Hospital labs keep asking us for a machine that cuts frozen tissue while the patient is still in surgery. I want a floor-standing cryostat microtome: a cold cabinet with a hand-wheel microtome in it, for an operator who sits at it for hours. Plan on 200 a year, priced in the middle of the market.

It should cut sections of 1 to 100 µm, in feed steps of 1 µm or finer, with at least 15 mm of feed and specimens up to 50 mm across. It takes ordinary low-profile blades, 80 × 8 × 0.25 mm. Sections are picked up on 75 × 25 mm slides, so they mustn't curl. The specimen needs at least 7° of tilt up and down, and the same sideways. On an everyday 16 mm block the handle should take 15 N at most. Hands go in near the blade, through an opening of at least 300 × 150 mm, so blade and wheel must both be made safe first. The chamber should be settable from −10 to −40 °C, with the view staying clear. Give me room to freeze 20 discs of 25 mm at once, at least four of them at −60 °C. It gets wiped with 70% ethanol and disinfected while shut. Labs have no drain nearby, so it must hold a litre of meltwater.

It has to fit a bay 1 m wide and 900 mm deep, stand no taller than 1,350 mm, weigh under 200 kg and roll out for cleaning. Somebody will stand on whatever we put under the operator's feet: allow 800 N. Power is 220 V, 50 Hz through a standard C13 cord, under 1,000 W. We're a normal lab-equipment maker, with machining, sheet metal, welding, refrigeration and electronics benches, and suppliers for castings, mouldings, formed plastics, printing, glass, rubber and catalogue parts.

## Design

The loads are small and the precision is not. I take 50 N on the specimen disc as the worst cut. An everyday 16 mm block should take about 8 N, at an estimated 0.5 N per mm of edge. The hard part is that tissue and blade must be cold while guides, screw and motor should stay warm and dry.

**Cold tissue, warm drive**

The first choice is where the microtome lives. Wholly inside the chamber, it needs no long slot in the wall. But column, carriage and motor take 186 mm of depth, which would stretch the chamber from 250 to about 436 mm and put grease and guides in the frost. I put the drive behind the chamber and let only a ram and its sleeve through the back wall.

A 50 mm specimen has to clear the edge at both ends, so I choose a crank of 30 mm throw: 60 mm of stroke leaves 5 mm at each end. The carriage runs on two bought 15 mm rail guides. A stainless sleeve, 33 mm outside and 25 mm inside, reaches forward from it and carries the 24 mm ram in two bronze bushes. Sprung PTFE pads press the ram into a vee in each bush. At full feed, 50 N on the disc acts 214 mm from the carriage: 50 × 214 / 2,370 mm³ = 4.5 MPa in the sleeve. Stiffness governs here, not strength; the sag under the cut is still to be worked out.

The wall slot is 97 mm high. A shutter 170 mm high moves with the sleeve and slides on a felt ring. At the end of the stroke it reaches 55 mm past the slot's centre, and the felt ends at 54.5 mm. The felt's drag also holds the head where the wheel is let go.

With the wheel directly on the crankshaft, the operator would reach more than half a metre back from the front. So the wheel has its own shaft near the front, joined to the crank by a 1:1 toothed belt with an idler. Two steel half-disc weights balance about 3.7 kg at the crank pin. Without them that weight alone would ask 3.7 × 9.81 × 30/56 = 19 N at the handle, which breaks the limit.

For the feed, a stepper turns an M8 × 1 screw in a bronze nut. At 3,200 microsteps a turn, each is 0.31 µm. A 2 mm ball screw would still be fine enough, but the specimen could push it back with the motor off. A spring takes up the play, and a pin in a slot ends the travel at 20 mm.

**Keeping blade and head together**

The chamber floor is 1 mm sheet on foam, which is no place to hold a knife. The 15 mm steel plate under the column therefore has a tongue that runs forward beneath the chamber. The blade's bed is bolted to it through a 44 mm phenolic spacer, which slows the heat. Head and blade now share one plate, and four screws hold the tongue down on the deck, astride a beam.

The blade sits at 67°. With a 35° edge that leaves 90 − 67 − 17.5 = 5.5° of clearance, and the holder tilts 4° either way. A screw per blade would be slow and would bring fingers to the edge, so I use a cam lever. It squeezes a stack of disc springs to 390 N, and the clamp plate's levers of 18 and 27 mm turn that into 260 N on the blade. The holder shifts 20 mm each way to use fresh edge. An adjustable glass plate is there to stop curling, and a folding guard covers the edge.

The head turns on a 22 mm ball. Two thumb screws push its tail, 20 mm behind the centre, against a spring plunger. A red knob on the wheel puts a pin into one of twelve holes to lock it.

**One circuit for four cold places**

Shelf, walls, air and specimen head all need cold. Two 450 W compressors, a 35 W fan and the 200 W supply would come to 1,135 W, over the limit. One compressor makes it 685 W. Refrigerant passes through the shelf, a coil round the liner, a finned evaporator and the head in turn. A 15 W heater sets the specimen's own temperature. The price is that shelf and chamber can't be cooled independently.

Foam 40 mm thick lets in about 0.54 m² × 0.025 / 0.04 × 60 K = 20 W. The window and the openings matter more. The window is two 2 mm panes laminated round a 24 W heating film. The shelf has 18 disc places, and a plate on a Peltier module has six more. A 60 W rod defrosts the fins. Their melt runs down a gutter and its own pipe to a loose bottle; the chamber floor has a second drain.

**A cabinet 700 mm wide**

The wheel and handle stand 145 mm out, so I keep the body to 700 mm. The compressor goes at the bottom and the chamber on a deck at 700 mm. The floor plate runs forward as a footrest with a rubber mat. The machine rolls on four castors, and two levelling feet under the footrest are screwed down for work.

At 200 a year I avoid costly tools. Walls and panels are cut or punched, bent and welded where they need it, and powder coated, which asks for one bend radius and holes clear of the bends. The stainless liner is welded before foaming. Hood and nose are vacuum-formed ABS, with 3° of draft, round corners and glued-in screw blocks; an injection tool this size would not pay. Most drive and blade parts are milled or turned, with rounded inside corners, and the wheel shaft's two bearings share one bore. The copper lines keep to one bend radius per tube size. The bottle's top and the slot lining are printed in nylon. Compressor, condenser, guides, motor, belt, screen, keypad, castors and most electrical parts are bought.

**Order of assembly**

Weld and coat the cabinet, then fit castors and wheel shaft. Build the chamber with its coils, foam it and lower it in. Fit and braze the cooling parts. Build the microtome on a bench and slide it in from the rear, then bolt down bed and belt idler. Shutter, head and blade holder go in from above. Electrics, rim, hood and window follow. The wiring is connected once the lower rear panel is on, and the other panels close the cabinet.

**Against the brief**

What I call for under "Specimen of 50 mm", "Safe blade and wheel" and "Chamber at −40 °C" is still missing from the model that follows, and all three hold up its release.

- Sections and step: 0.31 µm nominal step against 1 µm, met. Even 1 µm sections are to be tested, because 1 K of drift in the cold part of the ram and head moves the face by about 2 µm; how steady that temperature must stay between cuts has to be worked out first.
- Feed: 20 mm against 15 mm, met. Reaching an 8 mm thick block uses 14.6 mm of it, unless the holder is moved up to 10 mm closer, which leaves 20 − 4.6 = 15.4 mm.
- Specimen of 50 mm: met with the head straight, missed by about 1 mm at 7° of tilt up or down. The stroke leaves 5 mm clear at each end, but the face of an 8 mm thick block is 49.5 mm ahead of the ball, and 7° shifts it by 49.5 × sin 7° = 6 mm. Up to 5° a full 50 mm still clears the edge; more needs a longer crank throw, with a taller slot and shutter. On the everyday 25 mm disc such a specimen would hang over by 12.5 mm all round, so a second disc is 50 mm across, on the same 6 mm stem.
- Blade: the holder is drawn round one of 80 × 8 × 0.25 mm, met. Curling and slide pick-up: to be tested.
- Tilt: 8° up, down and sideways against 7°, met; on the diagonals it is 5.7°.
- Handle force: (8 N cutting + 11 N felt) × 30/56 + 2.5 N for grease and belt = 13 N against 15 N, met by estimate, to be tested. A 50 mm specimen would take about 22 N.
- Safe blade and wheel: missed. Guard and lock make both safe while they are used, but nothing forces the operator to use them. A catch must keep the window shut until the lock pin is in and the guard, worked by a pull from outside the chamber, covers the edge, and hold pin and guard there until it is shut again. The linkage has to be worked out, each pick-up will take longer, and reaching the section with a slide past the shut guard is to be tested.
- Opening: 380 × 165 mm against 300 × 150 mm, met.
- Chamber at −40 °C: missed. I estimate −33 °C from the one circuit; capillary and charge need trimming on the first machine. For the missing 7 K a stronger low-temperature compressor, with fins to suit, must be sized from a heat balance at −40 °C. It has less than 1,000 − 700 = 300 W more to draw, and may need a larger condenser.
- Freezing places: 24, met; the 50 mm disc, kept on the shelf, takes up four and leaves 20. The −60 °C on six of them is to be tested, and a shelf warmer than planned counts against it. The 48 W module's heat balance at the shelf's real temperature comes first; if it falls short, a two-stage module is needed.
- Clear view and disinfection: to be tested. A UV bar and a light bar hang under the rim, and a window switch cuts the UV. The chamber's faces are mostly stainless and aluminium, for ethanol; anodising isn't in the model yet, and the ABS rim and the felt are to be tested with ethanol.
- Meltwater: about 1.1 litres with the bottle's top on, against 1 litre, met.
- Size: 845 mm wide over the handle, about 800 mm deep with the plug and 1,220 mm high, within 1,000 × 900 × 1,350 mm, met.
- Mass: 160 to 170 kg estimated, under 200 kg, met; to be weighed.
- Rolling out: met, once the two feet are screwed up; the four castors are rated at 80 kg each.
- Footrest: 800 N at its front edge acts 158 mm ahead of the feet. The machine stays down if its centre of mass is more than 81 mm behind them, and the compressor, 330 mm behind them, and the drive, about 400 mm, put it well beyond that. Stress in the 4 mm plate round the feet is to be worked out, and its sag tested.
- Sitting for hours: not shown. Knee room under the nose is only about 200 mm deep; it and the reach must be worked out for seated operators, then tried.
- Power: about 700 W with the supply's losses, through a C14 inlet, under 1,000 W, met with the 450 W compressor; to be added up again once the stronger one is sized.
- Price: not costed; the parts and hours must be priced before release.

One smaller trade-off remains: there is no tray for shavings, which are brushed out. And one more fault stays open: nothing stops the screw-type clamp levers from being turned right out, so each needs a retaining clip or collar.

design.py (build123d, millimetres) builds the pieces and their assembly, and ends with product, the parts list, where each made piece names the folder of its shop programs. Its other words: bodies: what moves as one, the first standing still; joins: how the copies of a body hold; joints: a tree, each at 0 in the pose drawn; stops: copies that meet at the end of a range; loops: pins that close a linkage; couples: gears, screws, belts and cables; followers: pushed along until they touch; springs: their two ends; order: each copy with the way it comes from, and how far; show: about six seconds of the product at work; window: a spring in windows of both bodies; bends: pressed aside as the other moves; yearly: how many are made in a year; spec: the ratings, loads, sizes and flows of such a product; turn: leaves its place by turning; harnesses: wires and cables with their ends, holds and runs, cut to length. Part 1 of 4:

FILE: design.py
"""Floor-standing cryostat microtome: cabinet, cold chamber, belt-driven rotary microtome, cooling circuit and controls."""
from math import acos, asin, cos, degrees, radians, sin, sqrt, tan

from build123d import *


X, Y, Z, O, CUT = Vector(1, 0, 0), Vector(0, 1, 0), Vector(0, 0, 1), (0, 0, 0), Mode.SUBTRACT
PITCH = {3: 0.5, 4: 0.7, 5: 0.8, 6: 1, 8: 1.25, 10: 1.5}
CORE = {3: 2.5, 4: 3.3, 5: 4.2, 6: 5, 8: 6.8, 10: 8.5}
CLEAR = {3: 3.4, 4: 4.5, 5: 5.5, 6: 6.6, 8: 9}
PLAY, TIGHT, K5 = 0.04, 0.03, 0.006


def at(point, way=Z):
    """A place whose z points along way; where way lies level, its x points up."""
    return Plane(origin=point, x_dir=X if abs(way.Z) == 1 else Y if way.Z else Z, z_dir=way).location


# Cabinet
HALF, DEPTH, BOW, SHEET, PLATE = 350, 570, 198, 2, 4
INNER, BACK = HALF - SHEET, DEPTH - SHEET
SKIRT_Z, FLOOR, WAIST, DECK, REAR_SEAM = 56, 132, 675, 700, 690
SLOPE, SEAM_Z = 5, 1005
SEAM = Pos(0, 0, SEAM_Z) * Rot(SLOPE, 0, 0)
NOSE_Y, NOSE_H = -160, 158
BROW, CHIN = (tuple((SEAM * Pos(0, NOSE_Y, z)).position)[1:] for z in (0, -NOSE_H))
POST_W, POST_D, POST_WALL, BEAM, BEAM_WALL = 50, 30, 4, 60, 3  # welded frame
POST_X, POST_TOP = INNER - POST_W / 2, 1045
CASTOR_X, CASTOR_YS, DECK_BEAM_YS = 290, (50, 510), (120, 260)
CASTOR_H, CASTOR_R, TRAIL = FLOOR - PLATE - BEAM, 25, 22
CASTORS = [(x, y, 0) for y in CASTOR_YS for x in (-CASTOR_X, CASTOR_X)]
SWIVELS = [Pos(c) * Rot(0, 0, a) for c, a in zip(CASTORS, (10, 10, -90, -90))]
LEVELLERS = [Pos(x, -40, 0) for x in (-150, 150)]  # screwed down, they carry the footrest and keep the machine from rolling
FRONT_HALF, REAR_HALF = 324, 342
FRONT_SCREWS = [(x, -SHEET, 158 + 165 * k) for x in (-312, 312) for k in range(4)]
STRIP_SCREWS = [(110 * k, DEPTH, REAR_SEAM + z) for z in (-12, 12) for k in range(-2, 3)]
LOWER_SCREWS = [(x, DEPTH, REAR_SEAM - 12 - 130 * k) for x in (-330, 330) for k in range(5)]
UPPER_SCREWS = [(x, DEPTH, REAR_SEAM + 12 + 160 * k) for x in (-330, 330) for k in range(3)]
VENT_D, VENT_STEP, VENT_Y, VENT_Z = 7, 8, 285, 311
FILTER_SCREWS = [(HALF, VENT_Y + y, VENT_Z + z) for y in (-229, 229) for z in (-129, 129)]
FILTER_L, FILTER_H, FILTER_T, FILTER = 480, 280, 8, Vector(286, DEPTH, VENT_Z - 0.5)  # draws out at the back
FILTER_RAILS, FILTER_RAIL_T = [Pos(INNER, VENT_Y, VENT_Z) * Rot(a, 0, 0) for a in (0, 180)], 1.5
BAY_W, BAY_H, BAY_D, BAY_Z = 180, 182, 115, 236
LOBE_X, LOBE_R, BOTTLE_Y, BOTTLE_H, BOTTLE_WALL, MOUTH = 38, 46, 58, 110, 3, 44
MAT, MAT_GROOVES = 4, [(-26 - 27 * k, length) for k, length in enumerate((450, 450, 450, 450, 400))]

# Hood and window, measured from the sloping seam
SKIN, DRAFT, SEAM_GAP = 3.9, 3, 0.4  # hood and nose are two formed shells with draft
HOOD_SIDE = [(-201, -10, 0), (-191, 98, 26), (110, 133, 200), (359, 155, 200), (563, 155, 20), (573, -10, 0)]
NOSE_SIDE = [(-NOSE_H - 3, -25, 0), (8 - NOSE_H, 53, 32), (40, 36.4, 20), (47, -25, 0)]
DISH_Z, POD_Y, POD_ANGLE = 75, 253, 44
OPENING_X, OPENING_Y = 208, (-47, 165)
SCREEN = Pos(0, POD_Y, DISH_Z) * Rot(POD_ANGLE, 0, 0) * Pos(0, 70, 0)
KEYPAD = Pos(-307, 110, 133) * Rot(6.63, 0, 0) * Pos(0, -72, 0)
SCREEN_CUT, KEYPAD_CUT, KEY_YS = (224, 126), (22, 108), [21 * k for k in range(-2, 3)]
DOME_D, DOME_T, DOME_RISE = 12, 0.07, 0.4  # a snap dome under each key clicks through onto a contact below its rim
KEY_Z, KEY_TRAVEL, PIP_D, PIP_H = -0.3, 0.5, 2, 0.5  # the key's pip rests on the dome's crown
DOME_Z, KEY_PLACES = KEY_Z - PIP_H - DOME_T - DOME_RISE, [SEAM * KEYPAD * Pos(0, y, 0) for y in KEY_YS]
RIM_Z, RIM_T, GLASS_T, PANE_T, GLASS_HALF, GLASS_Y, WINDOW_TRAVEL, WINDOW_LIFT = 36, 12, 5, 2, 205, (-46, 184), 175, 7
UNDER_RIM, SILL = SEAM * Pos(0, 0, RIM_Z), SEAM * Pos(0, 0, RIM_Z + RIM_T)
TRACK_X, TRACK_W, TRACK_H, TRACK_Y, TRACK_HALF = GLASS_HALF + 0.5, 12, 22, 156, 212
HEADROOM, SEAL_L, SEAL_W, SEAL_H = DISH_Z - SKIN - RIM_Z - RIM_T, 392, 10, 11
SEALS = [(0, GLASS_Y[1] + WINDOW_TRAVEL + SEAL_W / 2, 0), (0, OPENING_Y[1] + SEAL_W / 2, HEADROOM - SEAL_W - SEAL_H)]
TRACK_HOLES, REED, LAMP_YS = [(TRACK_X + TRACK_W / 2, y, TRACK_H) for y in (-190, 190)], (-TRACK_X - TRACK_W - 7.5, 176, 0), (179, 193)
CONTACTS, CONTACT_L = [(-GLASS_HALF - 0.2, y, 3) for y in (120, 150)], 16  # they feed the window's heater while it is shut
TRACKS = [SILL * Pos(0, TRACK_Y, 0) * Rot(0, 0, a) for a in (0, 180)]
COVER_SCREWS, SHADE_SCREWS = [(x, 228, 0) for x in (-160, 160)], [(x, 188, 0) for x in (-30, 190)]
BLOCK_IN = 14  # glued screw blocks
HOOD_BLOCKS = [SEAM * Pos(s * (HALF - SKIN), y, 0) * Rot(0, 0, 90 - 90 * s) for s in (-1, 1) for y in (30, 480)]
NOSE_BLOCKS = [SEAM * Pos(s * (HALF - SKIN), NOSE_Y, z) * Rot(90, 0, 90 - 90 * s) for s in (-1, 1) for z in (-30, -115)]

# Chamber
ROOM_X, ROOM_Y, ROOM_Z, KNEE_Z, LIP_Y, LINER, FOAM = 230, 250, 760, 860, -45, 1, 40
BED_Y, BED_L, BED_H, RIB, SLOT_Y = 73, 110, 22, 58, (-31, 28)
BED_HOLES = [(x, y) for x in (-19, 19) for y in (-34, 34)]
SHELF_X, SHELF_W, SHELF_Z, SHELF_T, SHELF_Y = -185, 89, 814, 26, (1.5, ROOM_Y - 0.5)
SHELF_SCREWS, COLD_Y, COLD_SCREWS = [(0, 9), (0, 153)], 46, (-33, 33)
COLD_W, COLD_D, COLD_T, MODULE_T, MOAT = 80, 54, 12, 4, 1.5
COLD_Z, MODULE_Z = SHELF_T - COLD_T, SHELF_T - COLD_T - MODULE_T
DISC_D, DISC_T, STATION_XS, STATION_YS, COLD_YS = 25, 5, (-27, 0, 27), [88 + 26.4 * k for k in range(6)], (-13.5, 13.5)
WIDE_D, WIDE_AT = 50, Vector(SHELF_X + STATION_XS[2], STATION_YS[1], SHELF_Z + SHELF_T)  # kept under the opening, it lifts straight out and leaves 20 places free
CUP, CUP_SCREWS = Vector(-ROOM_X, 205, 910), (-12, 12)
AIR_PROBE, SHELF_PROBE = (-ROOM_X + 30, 228, 940), (SHELF_X, ROOM_Y - 24, SHELF_Z + 18)
CUTOUT, PELTIER_PORT = (-ROOM_X + 30, 101, SHELF_Z + 14), (-ROOM_X, COLD_Y + 12, SHELF_Z + MODULE_Z + 3.3)
DRAIN, LAMP_PORT, HEAD_PORT = (-100, BOTTLE_Y), (-ROOM_X, 184, 1042), (-105, ROOM_Y, 880)
GUTTER, GUTTER_L, GUTTER_W, GUTTER_H = Pos(-158, ROOM_Y, 996.3) * Rot(0, -1, 0), 340, 46, 8  # falls to its outlet
OUTLET, DOWNPIPE = (-138, ROOM_Y, 1000.5), (-138, 322)

# Cooling circuit for 250 g of R404A
COIL_D, LINE_D, PIPE_WALL, CAPILLARY_D, CAPILLARY_WALL, LAP = 8, 9.52, 0.7, 2, 0.55, 8
COIL_R, LINE_R, CAPILLARY_R, LAGGING = 20, 24, 10, 13
FOAM_Y, STUB_Y, TAIL_Y, RISER_Y, EVAP_Y, EVAP_Z = ROOM_Y + LINER + FOAM, 360, 403, 445, 228, (1015, 1045)
FEED_X, LINK_X, COIL_Y, COIL_Z = SHELF_X + 20, SHELF_X - 20, COLD_Y - 16, SHELF_Z + COIL_D / 2  # the shelf's coil turns under the Peltier module
FIN_T, FIN_PITCH, FIN_H, FIN_COUNT, FIN_L, FIN_X = 0.3, 6, ROOM_Y - EVAP_Y - COIL_D / 2, 56, 42, -155
HEATER_PORT, DEFROSTER = ((x, EVAP_Y, sum(EVAP_Z) / 2) for x in (-ROOM_X, FIN_X))
COMPRESSOR, CONDENSER = Vector(-120, 290, FLOOR), Vector(250, 270, FLOOR)
COMPRESSOR_FEET = [(x, y, 18) for x in (-115, 115) for y in (-40, 40)]
CONDENSER_FEET = [(x, y, 2) for x in (-110, -50) for y in (-160, 160)]
SUCTION, DISCHARGE, HOT_END, COLD_END = Vector(SHELF_X, 390, 260), Vector(-55, 390, 260), CONDENSER + (0, 195, 288), CONDENSER + (0, 195, 38)
DRIER_L, SERVICE, CAPILLARY_X, CAPILLARY_Y, SLIT_Y = 60, Vector(COMPRESSOR.X, 390, 280), SHELF_X + (LINE_D + CAPILLARY_D) / 2, 545, 19
SHELF_COIL = [(FEED_X, STUB_Y, COIL_Z), (FEED_X, COIL_Y, COIL_Z), (LINK_X, COIL_Y, COIL_Z), (LINK_X, STUB_Y, COIL_Z)]
EVAPORATOR, RETURN_PASS = ([(x, STUB_Y, z), (x, EVAP_Y, z), (far, EVAP_Y, z), (far, EVAP_Y, 960)]  # hoses lead from one to the other through the head
                           for x, far, z in zip((LINK_X, SHELF_X), (205, 220), EVAP_Z))
WALL_X, WALL_Y, LEAN = ROOM_X + LINER + LINE_D / 2, -LINER - LINE_D / 2, LIP_Y / 177
TAIL_ANGLE = acos((-WALL_X - LINK_X) / (2 * LINE_R))
LOW_Z, HIGH_Z = COIL_Z + 2 * LINE_R * sin(TAIL_ANGLE), EVAP_Z[0] - 2 * LINE_R * sin(TAIL_ANGLE)
LOW_PASS, HIGH_PASS = [(WALL_Y, z) for z in (LOW_Z, 784)], [(WALL_Y - 0.17 + LEAN * (z - KNEE_Z), z) for z in (HIGH_Z, 890)]
WALL_COIL = [(LINK_X, STUB_Y - LAP, COIL_Z), (LINK_X, TAIL_Y, COIL_Z), (-WALL_X, TAIL_Y, LOW_Z),
             *[(s * WALL_X, y, z) for s in (-1, 1) for y, z in LOW_PASS[::-s]], (WALL_X, EVAP_Y, LOW_Z), (WALL_X, EVAP_Y, HIGH_Z),
             *[(s * WALL_X, y, z) for s in (1, -1) for y, z in HIGH_PASS[::s]],
             (-WALL_X, TAIL_Y, HIGH_Z), (LINK_X, TAIL_Y, EVAP_Z[0]), (LINK_X, STUB_Y - LAP, EVAP_Z[0])]
SUCTION_LINE = [(SHELF_X, STUB_Y - LAP, EVAP_Z[1]), (SHELF_X, RISER_Y, EVAP_Z[1]), (SHELF_X, RISER_Y, SUCTION.Z), SUCTION - Y * LAP]
HAIRPIN = [(DISCHARGE.X, DISCHARGE.Z), (DISCHARGE.X, 580), (60, 580), (60, HOT_END.Z), (HOT_END.X, HOT_END.Z)]  # takes up the compressor's shaking
DISCHARGE_LINE = [DISCHARGE - Y * LAP, *[(x, 510, z) for x, z in HAIRPIN], HOT_END - Y * LAP]
CAPILLARY = [COLD_END + Y * (DRIER_L - 2 * LAP), *[(x, CAPILLARY_Y, COLD_END.Z) for x in (COLD_END.X, CAPILLARY_X)],  # the suction line cools its riser
             *[(CAPILLARY_X, RISER_Y, z) for z in (COLD_END.Z, COIL_Z)], (FEED_X, 415, COIL_Z), (FEED_X, STUB_Y - 12, COIL_Z)]
DRAIN_PIPE = [(*DRAIN, DECK), (*DRAIN, 620), (-LOBE_X, BOTTLE_Y, 540), (-LOBE_X, BOTTLE_Y, BAY_Z + BAY_H + 4)]
GUTTER_PIPE = [Vector(OUTLET) + Y * 0.3, (*DOWNPIPE, 997), (*DOWNPIPE, DECK + 15)]
MELT_PIPE = [(*DOWNPIPE, DECK - 30), (*DOWNPIPE, 600), *[(-LOBE_X, BOTTLE_Y + 14, z) for z in (500, DRAIN_PIPE[-1][2])]]

# Handwheel and drive
POSE, WHEEL_Y, WHEEL_Z, WHEEL_X, WHEEL_R, WHEEL_T, HANDLE_R, GRIP_L = 30, -49, 920, 356, 90, 42, 56, 96
CAP_D, HUB_L, JOURNAL, SPIGOT, KEY, LOCK_T, LOCK_TRAVEL, KNOB_X, LOCK_R = 80, 28, 20, 16, 5, 5, 5, 23, 70
HOUSING_L, HOUSING_SCREWS = 42, [(y, z) for y in (-20, 20) for z in (-20, 20)]
CRANK_Y, CRANK_Z, THROW, LINK_L, BASE_T = 356, 775, 30, 105, 15
SHAFT_SEAT, LINK_SEAT, PIN_SEAT = 42.02, 21.99, 7.98  # H7 seats of the 6004 bearings; N7 seats and f7 pins of the 608s
PULLEY_X, PULLEY_D, FLAT_R = 276, 43.4, JOURNAL / 2 - 1  # HTD 5M, 28 teeth
IDLER_Y, IDLER_Z, ARM_T, ARM_ZS = 321, 843.5, 8, (782, 798)  # the idler's arm slides up to tension the belt
BASE_Z, SWING = DECK + BASE_T, THROW * sin(radians(POSE))
MID_Z, HEAD_Z = CRANK_Z + LINK_L, CRANK_Z + THROW * cos(radians(POSE)) + sqrt(LINK_L**2 - SWING**2)
HUB = Pos(0, WHEEL_Y, WHEEL_Z)
WHEEL, CRANK, HEAD = HUB * Rot(POSE, 0, 0), Pos(0, CRANK_Y, CRANK_Z) * Rot(POSE, 0, 0), Pos(0, 0, HEAD_Z)
LINK = Pos(0, CRANK_Y, HEAD_Z) * Rot(-degrees(asin(SWING / LINK_L)), 0, 0)
PEDESTAL_XS, PEDESTAL_T, CRANK_X, WEIGHT_R, WEIGHT_T, SENSOR_Y = (125, 240), 20, 87, 59, 55, 38
COLUMN_Y, COLUMN_T, RAIL_X, RAIL_HOLES = 330, 25, 56, (-60, -20, 20, 60)  # MGN15 guides
CARRIAGE_Y, CARRIAGE_L, CARRIAGE_HALF, BODY_HALF, WING = COLUMN_Y + 16, 100, 74, 28, 21.5
MOTOR_Y = CARRIAGE_Y + CARRIAGE_L
RUNNER_HOLES = [(x, z) for x in (-12.5, 12.5) for z in (-12.5, 12.5)]
CARRIAGE_HOLES = [(s * RAIL_X + x, z) for s in (-1, 1) for x, z in RUNNER_HOLES]
MOTOR_HOLES, MOUNT_HOLES = ([(x, y) for x in (-a, a) for y in (-a, a)] for a in (15.5, 24))  # NEMA 17
COLUMN_FEET, PEDESTAL_FEET = (-50, 0, 50), (-32, 32)
FOOT_SCREWS = [(x, COLUMN_Y - COLUMN_T / 2, 0) for x in COLUMN_FEET] + [
    (x + s * PEDESTAL_T / 2, CRANK_Y + y, 0) for x, s in zip(PEDESTAL_XS, (-1, 1)) for y in PEDESTAL_FEET]
BASE_SCREWS = [(-90, 310), (-90, 428), (245, 428), (88, 306)]
TONGUE_SCREWS = [(x, DECK_BEAM_YS[0] + y) for x in (-36, 36) for y in (-42, 42)]  # hold the knife's end down on a deck beam

# Feed and head
FEED, LEAD, RAM_D, SLEEVE_D, NOSE_D, RAM_Y, RAM_L, PIN_Y = 20, 1, 24, 34, 33, 201.8, 221.2, 398
ANCHOR_Y, SPRING_Z = MOTOR_Y - 8, BODY_HALF + 6  # a spring draws the ram back and takes the play out of the feed
COLLAR_T, SHUTTER_T, PAD_T, SHUTTER_W, SHUTTER_H = 14, 3, 6, 130, 170
FELT_T, SQUEEZE, WIPER_T, THROAT_T, COLLAR_HOLES = 3, 0.3, 2, 2, [(-16.5, 16.5), (16.5, -16.5)]
SHUTTER_Y = ROOM_Y - FELT_T + SQUEEZE - PAD_T - SHUTTER_T
COLLAR_Y = SHUTTER_Y - COLLAR_T
SLEEVE_Y, SLEEVE_END = COLLAR_Y + 1 + WIPER_T, CARRIAGE_Y + 25
# In each bush a sprung gib presses the ram into a vee, on the side to which the cut presses it
BUSH_D, BUSH_L, BUSH_VEE, GIB_IN, GIB_D, GIB_T, GIB_SPRING = 28, 18, 2, 5, 6, 3, 7.5
BUSHES = [HEAD * at((0, SLEEVE_Y, 0), Y), HEAD * at((0, SLEEVE_END, 0), -Y) * Rot(0, 0, 180)]
GIBS = [b * at((PLAY / 2 - RAM_D / 2, 0, GIB_IN), -X) for b in BUSHES]
LIMIT_YS = 404, 420  # the last steps to each end of the feed are counted from these sensors
SENSORS = [HEAD * at((RAM_D / 2 + 1, y, 0), X) for y in LIMIT_YS] + [at((PEDESTAL_XS[1] - 1.5, CRANK_Y + SENSOR_Y, CRANK_Z), X)]
SHUTTER_HOLES = [(x, y) for x in (-72, 72) for y in (-46, 46)]
BALL_D, BALL_Y, NECK, SOCKET_Y, SOCKET_D, SOCKET_L = 22, 194, 12.5, 223.5, 50, 38.5
AIM_Y, AIM_TRAVEL, TAIL_D = 214, 2, 7  # the thumb screws aim the head by the ball's tail, against a spring plunger
VEE_D, VEE_Y = 20, 2.5
HEAD_W, BACK_T, HEATER_T, CHUCK_T, STEM = 58, 11, 1, 12, 6
DUCT, DUCT_Y = 12, BALL_Y - NECK - BACK_T / 2
ELBOWS = [HEAD * at((x, DUCT_Y, -HEAD_W / 2), -Z) * Rot(0, 0, -30) for x in (DUCT, -DUCT)]
FACE_Y = BALL_Y - NECK - BACK_T - HEATER_T - CHUCK_T
HEAD_HOLES, THUMB_WAYS = [(-21, -21), (21, 21)], [Vector(s, 0, 1).normalized() for s in (-1, 1)]

# Blade holder for 80 x 8 x 0.25 low-profile blades, measured from the edge
EDGE_Y, RAKE, TILT, BEVEL, BLADE_T = 130, 67, 4, 10, 0.25  # a 35 degree edge clears the specimen by 1.5 to 9.5 degrees
KNIFE = Pos(0, EDGE_Y, MID_Z) * Rot(RAKE, 0, 0)
TISSUE_W, TISSUE_T, SECTION = 16, 8, 0.005  # the feed brings the frozen block one section past the edge
APPROACH = FACE_Y - DISC_T - TISSUE_T + SECTION - (KNIFE * Pos(0, 0, BLADE_T / 2)).position.Y
KNIFE_HALF, GUARD_HALF, CLAMP_HALF, CAM_D, CAM_FLAT, FLAP_OPEN = 48, 45, 35, 8, 0.7, 59
ROCKER, CAM, FLAP, STAY, POCKET_Y, REBATE_Y = (-31, -3.2), (-49, -10.4), (-60, -2.7), (-69, -15), -24, -52
CAM_AT, STAY_AT = ((KNIFE * Pos(0, *p)).position for p in (CAM, STAY))
HOLDER_Z, HOLDER_T, CHEEK, DRAW_Y, SPRINGS = ROOM_Z + BED_H, 16, 13, 62, [(-8, -20), (8, -20)]
SADDLE_T, FLANGE_T, TENON_Y, TENON_H, SHIFT, SHIFT_AT = 8, 5, (110, 122), 4, 20, (35, 82)
SLIDE_Z, LEDGE, POCKET_Z, REBATE_Z, GUARD_MAGNETS = HOLDER_Z + SADDLE_T, 0.4, -7.6, -7, [(-44, -24), (44, -24)]
SHOE, SHOE_T, STACK_T = Pos(0, CAM[0], CAM[1] + (CAM_D - PLAY) / 2), 2, 2.55  # the disc springs are 3 high when free, and press with 390 N
SHOE_DROP, PAIRS, PAIR_T = 0.35, 3, 0.8  # DIN 2093 A 8, 0.4 thick, nested in twos
EJECT, EJECTOR_T, EJECTOR_AT, TAB_X = 20, 0.5, (-39.5, -15.5), -74
ANTI_ROLL, INSERT_L, FLAP_TOP, CARRIER_Y, ADVANCE = Pos(0, 0, BLADE_T) * Rot(-BEVEL, 0, 0), 38, 15.5, (-43.5, -29.5), (-1, 0.5)
FRAME_Y, GUIDE_XS, GUIDE_Z = (-65.7, CARRIER_Y[0] + ADVANCE[0]), (-26, 26), 12
GAP_AT, GLASS_SCREWS = (-8, -40), [(x, 3 - INSERT_L, 2) for x in (-18, 18)]
GUIDES = [KNIFE * at((x, CARRIER_Y[1] + ADVANCE[1], GUIDE_Z), -Y) for x in GUIDE_XS]
HOLDER_HALF, LEVER_X = KNIFE_HALF + CHEEK, 69
HOLDER_IN, HOLDER_OUT, CAM_STOPS = -10, DRAW_Y - BED_Y - SLOT_Y[0], [(CAM[0] + 5.5, CAM[1] + 11), (CAM[0] - 11, CAM[1] - 5.5)]
KNIFE_SIDE = [(-1.5, 0), (-8, 0), (-8, LEDGE), (-68, LEDGE), (-78, -14), (-73, -24.3), (-1.5, -0.35)]
CLAMP_SIDE = [(-2, 0.22), (-2, 0.42), (-24, 4), (-54.5, 4), (-54.5, -6), (-27, -6), (-27, 0.6), (-6, 0.6), (-6, 0.22)]
FLAP_SIDE = [(FRAME_Y[1], 7.3), (FRAME_Y[1], FLAP_TOP), (FRAME_Y[0], FLAP_TOP), (FRAME_Y[0], FLAP[1]), (-63, FLAP[1]), (-63, -6), (-57, -6), (-57, 7.3)]
GUARD_SIDE = [(6, -3), (6, 9), (-64.3, 9), (-63.5, -4.2), (-61.5, -6.2), (-58.5, -6.2), (-56.5, -4.2), (-55, 1.5),
              (-28, 1.5), (-27, LEDGE), (-21, LEDGE), (-19, 2), (1, 2), (1, -3)]

# Electrics
BREAKER, INLET, INLET_XS = Vector(260, DEPTH, 636), Vector(260, DEPTH, 571), (-20, 20)
BOARD, SUPPLY, RELAY = Vector(-45, 503, DECK + 10), Vector(205, 498, DECK), Vector(88, 498, DECK)
BOARD_W, BOARD_D = 180, 100
BOARD_HOLES = [(x, y, 0) for x in (-84, 0, 84) for y in (-44, 44)]
SUPPLY_HOLES, RELAY_HOLES = [(x, 0, 0) for x in (-39, 39)], [(0, y, 0) for y in (-24, 24)]
GROMMET, EARTH = Vector(318, 490, DECK), Vector(318, 430, DECK)
TABS = [  # an earth wire runs from each loose panel to the welded cabinet
    ("Front panel", (-200, 0, 580), Y), ("Deck", (-200, 65, DECK - PLATE), -Z), ("Lower rear panel", (200, BACK, 600), -Y), ("Deck", (130, 480, DECK - PLATE), -Z),
    ("Upper rear panel", (250, BACK, 900), -Y), ("Right wall", (INNER, 470, 900), -X)]
BUNGS = [at(LAMP_PORT, -X), at(HEAD_PORT, Y), at(HEATER_PORT, -X)]
SOCKETS = {  # the nets of the board's connectors, from pin 1 on
    "J1": "VIN GND", "J2": "+24V RELAY", "J3": "+24V GND TOP", "J4": "M1B M1A M2A M2B +24V GND FRONT +24V GND BACK",
    "J5": "+24V LAMP SHUT UVLAMP +24V SHUT AIR GND SHELF GND +24V GND +24V DEFROST", "J6": "+24V GND RX TX GND KEY5 KEY4 KEY3 KEY2 KEY1 - -",
    "J7": "+24V COOLED COOLED PELTIER +24V HEADHEAT HEAD GND"}
TIES = {  # what each tie mount is stuck on, and its place, with x along the wires
    "mains": ("Right wall", Plane((INNER, 490, 640), Z, -X)), "over deck": ("Right wall", Plane((INNER, 490, 740), Z, -X)),
    "fan": ("Deck", Plane((200, 330, DECK - PLATE), -X, -Z)), "compressor": ("Deck", Plane((-20, 330, DECK - PLATE), -X, -Z)),
    "loop foot": ("Microtome base", Plane((-65, 425, BASE_Z), -X, Z)), "loop head": ("Motor", Plane((0, MOTOR_Y + 45, HEAD_Z), X, Y)),
    "sensor": ("Microtome base", Plane((190, 429, BASE_Z), X, Z)),
    "chamber": ("Deck", Plane((-235, 482, DECK), -X, Z)), "shelf": ("Deck", Plane((-275, 410, DECK), -Y, Z)), "lamps": ("Left wall", Plane((-INNER, 260, 860), Z, X)),
    "panel": ("Deck", Plane((-235, 522, DECK), -X, Z)), "riser": ("Left wall", Plane((-INNER, 480, 880), Z, X)),
    "cold": ("Deck", Plane((-135, 395, DECK), -Y, Z)), "hood": ("Hood", Plane(SEAM * Plane((-314, 440, 155 - SKIN), -Y, -Z).location)),
    "flank": ("Deck", Plane((-310, 190, DECK), -Y, Z))}


def seam_z(y, above=0):
    return SEAM_Z + y * tan(radians(SLOPE)) + above / cos(radians(SLOPE))


def block(xs, ys, zs, r=0, mode=Mode.ADD):
    prism([(xs[0], ys[0]), (xs[1], ys[0]), (xs[1], ys[1]), (xs[0], ys[1])], zs, r=r, mode=mode)


def slab(w, d, zs, r=0, mode=Mode.ADD):
    block((-w / 2, w / 2), (-d / 2, d / 2), zs, r, mode)


def prism(outline, span, plane=Plane.XY, r=0, mode=Mode.ADD):
    with BuildSketch(plane.offset(span[0])) as s:
        Polygon(*outline, align=None)
        if r:
            fillet(s.vertices(), r)
    extrude(s.sketch, span[1] - span[0], dir=plane.z_dir, mode=mode)


def window(place, w, h, r, reach):
    with BuildSketch(Plane(place)) as s:
        RectangleRounded(w, h, r)
    extrude(s.sketch, reach, both=True, mode=CUT)


def folded(path, t, span, plane, radius=1):
    """Sheet along a middle line; the inside bend radius is in thicknesses."""
    with BuildSketch(plane.offset(span[0])) as s:
        with BuildLine():
            FilletPolyline(*path, radius=(radius + 0.5) * t)
        trace(line_width=t)
    extrude(s.sketch, span[1] - span[0], dir=plane.z_dir)


def spun(profile, mode=Mode.ADD):
    with BuildSketch(Plane.XZ) as s:
        Polygon(*profile, align=None)
    revolve(s.sketch, Axis.Z, mode=mode)


def turned(*steps, edge=0.5):
    """Steps of (diameter, length) up from z = 0, chamfered at both ends."""
    side, z = [], 0
    for d, length in steps:
        side += [(d / 2, z), (d / 2, z + length)]
        z += length
    first, last = side[0][0], side[-1][0]
    spun([(0, 0), (first - edge, 0), (first, edge), *side[1:-1], (last, z - edge), (last - edge, z), (0, z)])


def rods(d, length, points=(O,), way=Z, mode=Mode.ADD):
    with Locations(*[at(p, way) for p in points]):
        Cylinder(d / 2, length, align=(Align.CENTER, Align.CENTER, Align.MIN), mode=mode)


def holes(d, depth, points=(O,), way=Z):
    rods(d, depth, points, way, CUT)


def tapped(d, depth, points=(O,), way=Z):
    """Blind threads, with the drill three pitches deeper."""
    holes(CORE[d], depth + 3 * PITCH[d], points, way)
    holes(d, depth, points, way)


def sunk(d, depth, points, way=Z):
    with Locations(*[at(p, -way) for p in points]):
        CounterSinkHole(CLEAR[d] / 2, 1.12 * d, depth, 90)


def pipe(path, d, wall, bend):
    """A bent tube, or with no wall a rod, with its first end at the origin."""
    points = [Vector(p) - Vector(path[0]) for p in path]
    with BuildPart() as p:
        with BuildLine() as line:
            start = points[0]
            for a, b, c in zip(points, points[1:], points[2:]):
                into, out = (b - a).normalized(), (c - b).normalized()
                lead = bend * tan(radians(into.get_angle(out) / 2))
                if (b - into * lead - start).length > 0.01:
                    Line(start, b - into * lead)
                start = b + out * lead
                TangentArc(b - into * lead, start, tangent=into)
            Line(start, points[-1])
        with BuildSketch(Plane(O, z_dir=points[1])):
            Circle(d / 2)
            if wall:
                Circle(d / 2 - wall, mode=CUT)
        sweep(path=line.wire())
    return p.part


def perforated(face, points):
    """The face with a vent hole at each point."""
    vents = [Wire.make_circle(VENT_D / 2, Plane(p, z_dir=face.normal_at())) for p in points]
    return Face(face.outer_wire(), [*face.inner_wires(), *vents])


def box_tube(w, d, wall, length):
    slab(w, d, (0, length), wall + 1)
    slab(w - 2 * wall, d - 2 * wall, (0, length), 1, CUT)


def block_screws(blocks):
    return [b * at((-BLOCK_IN, 0, -SHEET), -Z) for b in blocks]


# ---- Cabinet

BOW_R = (HALF**2 + BOW**2) / (2 * BOW)


def make_base_plate():
    with BuildPart() as p:
        rods(2 * (BOW_R - SHEET), PLATE, [(0, BOW_R - BOW, 0)], -Z)
        block((-INNER, INNER), (-BOW, 2), (-PLATE, 0), mode=Mode.INTERSECT)
        prism([(-INNER, 2), (INNER, 2), (INNER, BACK - 3), (INNER - 3, BACK), (3 - INNER, BACK), (-INNER, BACK - 3)], (-PLATE, 0))
        holes(13, PLATE, CASTORS, -Z)
        for unit, feet in ((COMPRESSOR, COMPRESSOR_FEET), (CONDENSER, CONDENSER_FEET)):
            holes(CLEAR[6], PLATE, [(unit.X + x, unit.Y + y, 0) for x, y, _ in feet], -Z)
    return p.part


def make_skirt():
    with BuildPart() as p:
        x, y = HALF - SHEET / 2, DEPTH - SHEET / 2
        folded([(-x, 1.1), (-x, y), (x, y), (x, 1.1)], SHEET, (0, FLOOR - SKIRT_Z), Plane.XY)
    return p.part


def make_footrest_bow():
    with BuildPart() as p:
        centre = (0, BOW_R - BOW)
        rods(2 * BOW_R, FLOOR - SKIRT_Z, [centre])
        holes(2 * (BOW_R - SHEET), FLOOR - SKIRT_Z, [centre])
        prism([centre, (-HALF, 0), (-HALF, -2 * BOW), (HALF, -2 * BOW), (HALF, 0)], (0, FLOOR - SKIRT_Z), mode=Mode.INTERSECT)
    return p.part


def make_mat():
    with BuildPart() as p:
        with BuildSketch() as s:
            with Locations((0, BOW_R - BOW)):
                Circle(BOW_R - 1)
            split(bisect_by=Plane.XZ.offset(SHEET + 1))
            fillet(s.vertices().group_by(Axis.Y)[-1], 3)
        extrude(amount=MAT)
        with BuildSketch(Plane.XY.offset(MAT)):
            for y, length in MAT_GROOVES:
                with Locations((0, y)):
                    SlotOverall(length, 5)
        extrude(amount=-1.5, mode=CUT)
    return p.part


def make_castor_beam():
    with BuildPart() as p:
        box_tube(BEAM, BEAM, BEAM_WALL, 2 * INNER)
        for d, side in ((13, -1), (18.3, 1)):
            holes(d, BEAM_WALL, [(side * BEAM / 2, 0, INNER + x) for x in (-CASTOR_X, CASTOR_X)], X * -side)
    return p.part


def make_castor_spacer():
    return make_round((18, BEAM - BEAM_WALL), bore=13)


def make_deck_beam():
    with BuildPart() as p:
        box_tube(BEAM, BEAM, BEAM_WALL, 2 * INNER)
        holes(7, BEAM_WALL, [(-BEAM / 2, 0, INNER)], X)  # vents the welded tube
    return p.part


def make_front_post():
    with BuildPart() as p:
        box_tube(POST_W, POST_D, POST_WALL, DECK - PLATE - FLOOR)
        holes(4, POST_D, [(x - POST_X, -POST_D / 2, z - FLOOR) for x, _, z in FRONT_SCREWS if x > 0], Y)
    return p.part


def make_rear_post():
    with BuildPart() as p:
        box_tube(POST_W, POST_D, POST_WALL, POST_TOP - FLOOR)
        holes(4, POST_D, [(x - POST_X, -POST_D / 2, z - FLOOR) for x, _, z in LOWER_SCREWS + UPPER_SCREWS if x > 0], Y)
    return p.part


def make_deck():
    with BuildPart() as p:
        x, y = INNER - POST_W, BACK - POST_D
        prism([(-INNER, 0), (INNER, 0), (INNER, y), (x, y), (x, BACK - 6), (-x, BACK - 6), (-x, y), (-INNER, y)], (-PLATE, 0))
        block((SHELF_X - 22, SHELF_X + 22), (RISER_Y - 25, DEPTH + 10), (-PLATE, 0), 8, CUT)
        holes(30, PLATE, [DRAIN, (GROMMET.X, GROMMET.Y), (-325, 57), (325, 57)], -Z)
        holes(12.2, PLATE, [DOWNPIPE], -Z)
        holes(CLEAR[6], PLATE, BASE_SCREWS + TONGUE_SCREWS, -Z)
        holes(3, PLATE, [(BOARD.X + x, BOARD.Y + y) for x, y, _ in BOARD_HOLES], -Z)
        holes(CLEAR[3], PLATE, [SUPPLY + h - Z * DECK for h in SUPPLY_HOLES], -Z)
        holes(4, PLATE, [RELAY + h - Z * DECK for h in RELAY_HOLES] + [EARTH - Z * DECK], -Z)
    return p.part


def side_wall(s, bores=(), vents=()):
    """The wall on side s, outer face at x = 0, with a flange along the seam."""
    top = [(y, seam_z(y, -10)) for y in (DEPTH, BROW[0] + 10 * sin(radians(SLOPE)))]
    rear = (SEAM.inverse() * Pos(0, *top[0])).position.Y
    folded([(-s * SHEET / 2, -10), (-s * SHEET / 2, -SHEET / 2), (-s * 28, -SHEET / 2)], SHEET, (-rear, -NOSE_Y), Plane(SEAM * Plane.XZ.location))
    with Locations(*[Pos(-s * HALF, 0, 0) * b for b in block_screws(HOOD_BLOCKS)]):
        Hole(CLEAR[5] / 2, 2 * SHEET)
    with BuildSketch(Plane.YZ) as face:
        Polygon((0, FLOOR + 1), (DEPTH, FLOOR + 1), *top, CHIN, (0, WAIST), align=None)
        for d, centres in bores:
            with Locations(*centres):
                Circle(d / 2, mode=CUT)
    extrude(perforated(face.sketch.face(), vents), SHEET, dir=X * -s)


def make_left_wall():
    with BuildPart() as p:
        side_wall(-1)  # plain
    return p.part


def make_right_wall():
    field = [(i, j) for i in range(-29, 30) for j in range(-16, 17) if abs(i) + abs(j) <= 41 and (i + j) % 2]
    band = [(i, j + 21.6) for j in range(5) for i in range(j - 29, 30 - j, 2)]
    bores = [(36, [(WHEEL_Y, WHEEL_Z)]), (CLEAR[5], [(WHEEL_Y + y, WHEEL_Z + z) for y, z in HOUSING_SCREWS]), (CLEAR[3], [h[1:] for h in FILTER_SCREWS])]
    with BuildPart() as p:
        side_wall(1, bores, [(0, VENT_Y + VENT_STEP * i, VENT_Z + VENT_STEP * j) for i, j in field + band])
    return p.part


def make_filter_rail():
    with BuildPart() as p:  # two of them lead the filter along the condenser's face
        t, step = FILTER_RAIL_T, FILTER.X + FILTER_T / 2 + 1 - INNER
        foot = FILTER.Z - VENT_Z - (FILTER_H + t) / 2
        folded([(-t / 2, -137), (-t / 2, -118), (step, -118), (step, foot), (step - 10.5, foot)], t, (-FILTER_L / 2, FILTER_L / 2), Plane.XZ)
        holes(4.2, t, [(0, y - VENT_Y, z - VENT_Z) for _, y, z in FILTER_SCREWS if z < VENT_Z], -X)
    return p.part


def make_apron():
    with BuildPart() as p:
        foot = (SEAM.inverse() * Pos(0, -1, WAIST + 2.5)).position
        folded([(NOSE_Y + 1, -4), (NOSE_Y + 1, 0.4 - NOSE_H), (foot.Y, foot.Z)], SHEET, (-INNER, INNER), Plane.YZ)
        with Locations(*[SEAM.inverse() * b for b in block_screws(NOSE_BLOCKS)]):
            Hole(CLEAR[5] / 2, 2 * SHEET)
    return p.part


def make_front_panel():
    with BuildPart() as p:
        block((-FRONT_HALF, FRONT_HALF), (-SHEET, 0), (FLOOR + MAT + 0.5, WAIST - 1))
        window(at((0, 0, BAY_Z + BAY_H / 2 - 0.5), Y), BAY_H, BAY_W, 6, 5)
        holes(CLEAR[4], SHEET, FRONT_SCREWS, Y)
    return p.part


def make_bottle_bay():
    with BuildPart() as p:
        x = BAY_W / 2 + SHEET / 2
        folded([(-x, 0), (-x, BAY_D), (x, BAY_D), (x, 0)], SHEET, (SHEET + 1, BAY_H - SHEET - 1), Plane.XY)
        folded([(0, -1), (BAY_D, -1), (BAY_D, BAY_H + 1), (0, BAY_H + 1)], SHEET, (4 - x, x - 4), Plane.YZ)
        holes(MOUTH, SHEET, [(-LOBE_X, BOTTLE_Y, BAY_H)])
    return p.part


def make_lower_rear_panel():
    grid = [(i, j) for i in range(-34, 35) for j in range(42) if (i + j) % 2 == 0 and (i <= 22 or j >= 16)]
    with BuildPart() as p:
        with BuildSketch(Plane.XZ) as s:
            with Locations((0, FLOOR + 1)):
                Rectangle(2 * REAR_HALF, REAR_SEAM - FLOOR - 1.5, align=(Align.CENTER, Align.MIN))
            with Locations((BREAKER.X, BREAKER.Z)):
                Rectangle(40, 48, mode=CUT)
            with Locations((FILTER.X, FILTER.Z)):
                Rectangle(FILTER_T + 2, FILTER_H + 2, mode=CUT)
            with Locations((INLET.X, INLET.Z)):
                Rectangle(28, 20, mode=CUT)  # IEC 60320 C14
                with Locations(*[(x, 0) for x in INLET_XS]):
                    Circle(CLEAR[3] / 2, mode=CUT)
            with Locations(*[(x, z) for x, _, z in LOWER_SCREWS + STRIP_SCREWS[:5]], (INLET.X - 28, INLET.Z - 23)):
                Circle(CLEAR[4] / 2, mode=CUT)
        extrude(perforated(s.sketch.face(), [(VENT_STEP * i, 0, REAR_SEAM - 36 - VENT_STEP * j) for i, j in grid]), SHEET, dir=-Y)
    return p.part


def make_upper_rear_panel():
    with BuildPart() as p:
        block((-REAR_HALF, REAR_HALF), (-SHEET, 0), (REAR_SEAM + 0.5, POST_TOP + 6))
        holes(CLEAR[4], SHEET, [(x, 0, z) for x, _, z in UPPER_SCREWS + STRIP_SCREWS[5:]], -Y)
    return p.part


def make_seam_strip():
    with BuildPart() as p:
        block((-230, 230), (-PLATE, 0), (-22, 22))
        holes(4, PLATE, [(x, 0, z - REAR_SEAM) for x, _, z in STRIP_SCREWS], -Y)
    return p.part


def lobes(r, span, mode=Mode.ADD):
    with BuildSketch(Plane.XY.offset(span[0])) as s:
        with Locations((-LOBE_X, 0), (LOBE_X, 0)):
            Circle(r)
        waist = sqrt((LOBE_R + 8)**2 - LOBE_X**2)
        Polygon((-LOBE_X, 0), (0, -waist), (LOBE_X, 0), (0, waist), align=None)
        with Locations((0, -waist), (0, waist)):
            Circle(LOBE_R + 8 - r, mode=CUT)
    extrude(s.sketch, span[1] - span[0], dir=Z, mode=mode)


def bottle_form(inset=0):
    with BuildPart() as p:
        lobes(LOBE_R - inset, (inset, BOTTLE_H - inset))
        fillet(p.edges().filter_by(Plane.XY), 8 - inset)
    return p.part


def make_bottle():
    with BuildPart() as p:
        add(bottle_form())
        add(bottle_form(BOTTLE_WALL), mode=CUT)
        holes(MOUTH, BOTTLE_WALL, [(-LOBE_X, 0, BOTTLE_H)], -Z)
    return p.part


def make_bottle_top():
    with BuildPart() as p:
        lobes(LOBE_R + 2.5, (-9, 5))
        lobes(LOBE_R + 0.5, (-9, 0), CUT)
        lobes(LOBE_R - 2, (2, 5), CUT)
        with Locations((-LOBE_X, 0, 28)):
            Cone(40, 32, 52)
            Cone(38, 30, 52, mode=CUT)
        block((-4, 4), (-8, 8), (2, 6), mode=CUT)  # the tray drains into the funnel
        rods(MOUTH - 2, 9, [(-LOBE_X, 0, 0)], -Z)
        with Locations((-LOBE_X, 0, -9)):
            Cone(MOUTH / 2 - 1, MOUTH / 2 + 0.5, 8.8 - BOTTLE_WALL, align=(Align.CENTER, Align.CENTER, Align.MIN))  # snaps under the mouth
        holes(MOUTH - 6, 11, [(-LOBE_X, 0, 2)], -Z)
        rods(44, 16, [(LOBE_X, 16, 2)])
        holes(40, 16, [(LOBE_X, 16, 0)])
    return p.part


# ---- Hood and window

def crown(side, inset):
    """A formed body of the cabinet's width from its side view (y, z, radius), with draft and round edges."""
    with BuildSketch(Plane.YZ) as s:
        Polygon(*[corner[:2] for corner in side], align=None)
        for y, z, r in side[1:-1]:
            fillet(s.vertices().sort_by_distance((y, z))[0], r)
        if inset:
            offset(amount=-inset, kind=Kind.INTERSECTION)
    with BuildPart() as p:
        extrude(s.sketch, HALF + 5, both=True)
        flank = [(HALF - inset - z * tan(radians(DRAFT)), z) for z in (-20, 300)]
        prism([*flank, *[(-x, z) for x, z in flank[::-1]]], (-600, 300), Plane.XZ, mode=Mode.INTERSECT)
        fillet(p.edges().filter_by(lambda e: e.center().Z > 0 and abs(e.center().X) > 1), 16 - inset)
    return p.part


def hood_form(inset=0):
    """The crown, less the dish round the window, with the pod for the screen."""
    with BuildPart() as dish:
        with BuildSketch(Plane.XY.offset(DISH_Z)):
            Polygon((-230, -62), (230, -62), (230, POD_Y + 5), (-230, POD_Y + 5), align=None)
        with BuildSketch(Plane.XY.offset(160)):
            Polygon((-305, -290), (305, -290), (305, 375), (-305, 375), align=None)
        loft(ruled=True)
        if inset:
            offset(amount=inset, kind=Kind.INTERSECTION)
        fillet(dish.edges().filter_by(lambda e: e.center().Z < 150), 30 + inset)
    with BuildPart() as pod:
        foot, crest = ((SCREEN * Pos(0, y, 0)).position for y in (-100, 82))
        prism([(foot.Y, foot.Z), (crest.Y, crest.Z), (crest.Y + 20, crest.Z), (460, 140), (460, foot.Z)], (-160, 160), Plane.YZ)
        prism([(-152, 40), (152, 40), (140, 190), (-140, 190)], (-470, -200), Plane.XZ, mode=Mode.INTERSECT)
        if inset:
            offset(amount=-inset, kind=Kind.INTERSECTION)
        fillet(pod.edges().filter_by(lambda e: e.center().Z > 105), 8 - inset)
    with BuildPart() as p:
        add(body := crown(HOOD_SIDE, inset))
        add(dish, mode=CUT)
        fillet(new_edges(body, dish.part, combined=p.part), 16 - inset)
        body = p.part
        add(pod)
        fillet(new_edges(body, pod.part, combined=p.part), 5 + inset)
    return p.part


def make_hood():
    with BuildPart() as p:
        add(hood_form())
        add(hood_form(SKIN), mode=CUT)
        split(bisect_by=Plane.XY.offset(SEAM_GAP))
        block((-OPENING_X, OPENING_X), OPENING_Y, (DISH_Z - 10, DISH_Z + 10), 4, CUT)
        window(SCREEN, *SCREEN_CUT, 4, SKIN + 1)
        window(KEYPAD, *KEYPAD_CUT, 4, SKIN + 1)
    return p.part


def make_nose():
    with BuildPart() as p:
        add(crown(NOSE_SIDE, 0))
        add(crown(NOSE_SIDE, SKIN), mode=CUT)
        split(bisect_by=Plane.XY.offset(SEAM_GAP))
        split(bisect_by=Plane.XZ)
    return p.part


def make_screw_block():
    with BuildPart() as p:
        prism([(-26, 0), (-0.2, 0), (-0.2 - 20 * tan(radians(DRAFT)), 20), (-26, 20)], (-20, 20), Plane.XZ)
        holes(5, 20, [(-BLOCK_IN, 0, 0)])
    return p.part


def make_rim():
    with BuildPart() as p:
        block((-ROOM_X - FOAM, ROOM_X + FOAM), (-85, TRACK_Y + TRACK_HALF + 6), (-RIM_T, 0), 8)
        block((-190, 190), (GLASS_Y[0] + 10, OPENING_Y[1] + 3), (-RIM_T, 0), 8, CUT)
        holes(4, RIM_T, [(s * x, TRACK_Y + y, 0) for x, y, _ in TRACK_HOLES for s in (-1, 1)], -Z)
        sunk(3, RIM_T, COVER_SCREWS + SHADE_SCREWS, -Z)
    return p.part


def make_track():
    with BuildPart() as p:  # open above: the shut window is raised at the front and drawn out
        block((TRACK_X, TRACK_X + TRACK_W), (-TRACK_HALF, TRACK_HALF), (0, TRACK_H))
        sunk(4, TRACK_H, TRACK_HOLES, -Z)
        holes(3.1, TRACK_W, [(TRACK_X, TRACK_Y - y, z) for _, y, z in CONTACTS], X)
    return p.part


def make_sill_bar():
    with BuildPart() as p:  # stops the window, and keeps spills out of the cabinet
        slab(2 * TRACK_X, SEAL_W, (0, TRACK_H))
    return p.part


def make_seal_strip():
    with BuildPart() as p:  # soft open-cell foam: one ends the window's travel, the other is squeezed a quarter and wipes it
        slab(SEAL_L, SEAL_W, (0, SEAL_H))
    return p.part


def make_seal_bar():
    with BuildPart() as p:
        slab(SEAL_L, SEAL_W, (0, SEAL_W))
    return p.part


def make_window():
    with BuildPart() as p:
        block((-GLASS_HALF, GLASS_HALF), GLASS_Y, (0, PANE_T), 3)  # two panes are laminated with the heating film between them
    return p.part


def make_window_grip():
    with BuildPart() as p:
        prism([(-80, 0), (80, 0), (68, 22), (-68, 22)], (0, 3), r=2)
        block((-60, 60), (12, 20), (3, 13), 3)
    return p.part


# ---- Chamber, about the front of its floor

ROOM = Pos(0, 0, ROOM_Z)
KNEE, LIP = (0, KNEE_Z - ROOM_Z), (LIP_Y, seam_z(LIP_Y, RIM_Z) - ROOM_Z)
ROOM_H = seam_z(ROOM_Y, RIM_Z) - ROOM_Z


def in_room(*points):
    return [Vector(p) - Z * ROOM_Z for p in points]


def side_ports(depth, cable):
    holes(6.2, depth, in_room(*[(-ROOM_X, y, z) for _, y, z in (AIR_PROBE, CUTOUT, PELTIER_PORT)]), -X)
    holes(cable, depth, in_room(LAMP_PORT, HEATER_PORT), -X)


def stroke_slot(wider, length, place=Pos(), mode=Mode.ADD):
    with BuildSketch(Plane(place)) as s:
        SlotCenterToCenter(2 * THROW, NOSE_D + 4 + 2 * wider)
    extrude(s.sketch, length, mode=mode)


def rear_ports(depth, cable, tube, outlet, lining=0):
    stroke_slot(lining, depth, at((0, ROOM_Y, MID_Z - ROOM_Z), Y), CUT)
    holes(tube, depth, in_room(*[(x, ROOM_Y, z) for x, _, z in (SHELF_COIL[0], SHELF_COIL[-1], EVAPORATOR[0], RETURN_PASS[0])]), Y)
    holes(6.2, depth, in_room((SHELF_X, ROOM_Y, SHELF_PROBE[2])), Y)
    holes(cable, depth, in_room(HEAD_PORT), Y)
    holes(outlet, depth, in_room(OUTLET), Y)


def make_liner():
    with BuildPart() as p:
        x = ROOM_X + LINER / 2
        folded([(-x, ROOM_H), (-x, -LINER / 2), (x, -LINER / 2), (x, ROOM_H)], LINER, (-ROOM_Y, -LIP_Y), Plane.XZ)
        prism([(0, -LINER), (ROOM_Y, -LINER), (ROOM_Y, ROOM_H), LIP, KNEE], (-HALF, HALF), Plane.YZ, mode=Mode.INTERSECT)
        holes(CLEAR[5], LINER, [(x, BED_Y + y, 0) for x, y in BED_HOLES], -Z)
        holes(12.1, LINER, [DRAIN], -Z)
        holes(CLEAR[4], LINER, in_room(*[CUP + Y * y for y in CUP_SCREWS]), -X)
        side_ports(LINER, 14)
    return p.part


def make_liner_front():
    with BuildPart() as p:
        folded([(-LINER / 2, -LINER), (-LINER / 2, KNEE[1]), (LIP_Y - LINER / 2, LIP[1] - 0.2)], LINER, (-ROOM_X - LINER, ROOM_X + LINER), Plane.YZ)
    return p.part

def make_liner_back():
    with BuildPart() as p:
        block((-ROOM_X - LINER, ROOM_X + LINER), (ROOM_Y, ROOM_Y + LINER), (-LINER, ROOM_H))
        rear_ports(LINER, 14, COIL_D + 0.5, 9.7)
    return p.part


def jacket_form():
    with BuildPart() as p:
        x, y, low, front = ROOM_X + LINER + FOAM, FOAM_Y, DECK - ROOM_Z, LIP_Y - FOAM
        prism([(0, low), (y, low), *[(v, seam_z(v, RIM_Z) - ROOM_Z) for v in (y, front)], (-FOAM, KNEE[1]), (-FOAM, low + 45)], (-x, x), Plane.YZ)
    return p.part


def room_form():
    with BuildPart() as p:
        x, y, top = ROOM_X + LINER, ROOM_Y + LINER, ROOM_H + 5
        prism([(-LINER, -LINER), (y, -LINER), (y, top), (LIP_Y - LINER, top), (LIP_Y - LINER, LIP[1] - 0.4), (-LINER, KNEE[1] - 0.2)], (-x, x), Plane.YZ)
        fillet(p.edges().filter_by(Axis.Y).group_by(Axis.Z)[0], 2 * LINER)
    return p.part


def buried_form():
    with BuildPart() as p:
        add(Pos(*in_room(WALL_COIL[0])) * pipe(WALL_COIL, 15, None, LINE_R))  # the coil with its heat mastic and aluminium tape
        rods(9, LINER + 3.5, in_room(*[CUP + Y * y for y in CUP_SCREWS]), -X)
        for port in BUNGS:
            rods(18, LINER + 3, in_room(port.position), port.z_axis.direction)
    return p.part


def make_insulation():
    with BuildPart() as p:  # foamed round the liner in a jig and coated vapour-tight; its ports are shut with silicone
        low = DECK - ROOM_Z
        add(jacket_form())
        add(room_form(), mode=CUT)
        with BuildSketch(Plane((0, 166, low))):
            Rectangle(95, 308)
        extrude(amount=BASE_T + 1, taper=3, mode=CUT)
        block((-30, 30), (BED_Y - 50, BED_Y + 50), (low, 0), mode=CUT)
        holes(12, -low, [DRAIN], -Z)
        add(buried_form(), mode=CUT)
        side_ports(LINER + FOAM, 10)
        rear_ports(LINER + FOAM, 10, COIL_D + 0.1, 14, THROAT_T + 0.1)
    return p.part


def make_throat():
    with BuildPart() as p:  # lines the slot through the foam
        stroke_slot(THROAT_T, FOAM)
        stroke_slot(0, FOAM, mode=CUT)
    return p.part


def make_slot_seal():
    with BuildPart() as p:  # oiled felt: shuts the slot, and its drag holds the head where the wheel is let go
        stroke_slot(6, FELT_T)
        stroke_slot(0, FELT_T, mode=CUT)
    return p.part


def make_gutter():
    with BuildPart() as p:
        front = LINER / 2 - GUTTER_W
        folded([(0, -LINER / 2), (front, -LINER / 2), (front, GUTTER_H)], LINER, (0, GUTTER_L), Plane.YZ)
    return p.part


def make_gutter_end():
    with BuildPart() as p:
        block((0, LINER), (-GUTTER_W, 0), (-LINER, GUTTER_H))
    return p.part


def make_gutter_pipe():
    return pipe(GUTTER_PIPE, LINE_D, PIPE_WALL, LINE_R)


def make_melt_pipe():
    return pipe(MELT_PIPE, LINE_D, PIPE_WALL, LINE_R)


def make_drain_stub():
    with BuildPart() as p:
        rods(12, 80, way=-Z)
        holes(9.6, 80, way=-Z)
    return p.part


def make_drain_pipe():
    return pipe(DRAIN_PIPE, LINE_D, PIPE_WALL, LINE_R)


def make_bed_spacer():
    with BuildPart() as p:  # thermal break between bed and microtome base
        slab(60, 100, (0, ROOM_Z - LINER - BASE_Z))
        holes(CLEAR[5], ROOM_Z - LINER - BASE_Z, BED_HOLES)
    return p.part


def make_bed():
    with BuildPart() as p:
        slab(82, BED_L, (0, 9), 6)
        slab(RIB, BED_L, (9, BED_H), 2)
        block((-9, 9), (SLOT_Y[0] - 7.5, SLOT_Y[1] + 4), (0, 6.3), 7.5, CUT)
        block((-4, 4), SLOT_Y, (0, BED_H), 3.5, CUT)
        holes(15, BED_H, [(0, SLOT_Y[0])])
        holes(CLEAR[5], BED_H, BED_HOLES)
        holes(9.5, 6, [(x, y, BED_H) for x, y in BED_HOLES], -Z)
    return p.part


def make_shelf_stand():
    with BuildPart() as p:  # welded tight to the floor and three walls
        x = (SHELF_W - LINER) / 2
        folded([(-ROOM_X - SHELF_X, -LINER / 2), (x, -LINER / 2), (x, ROOM_Z - SHELF_Z)], LINER, (-ROOM_Y, 0), Plane.XZ)
        holes(4.2, LINER, SHELF_SCREWS, -Z)
    return p.part


def stations(ys, top):
    holes(STEM + 0.2, 9.5, [(x, y, top) for x in STATION_XS for y in ys], -Z)
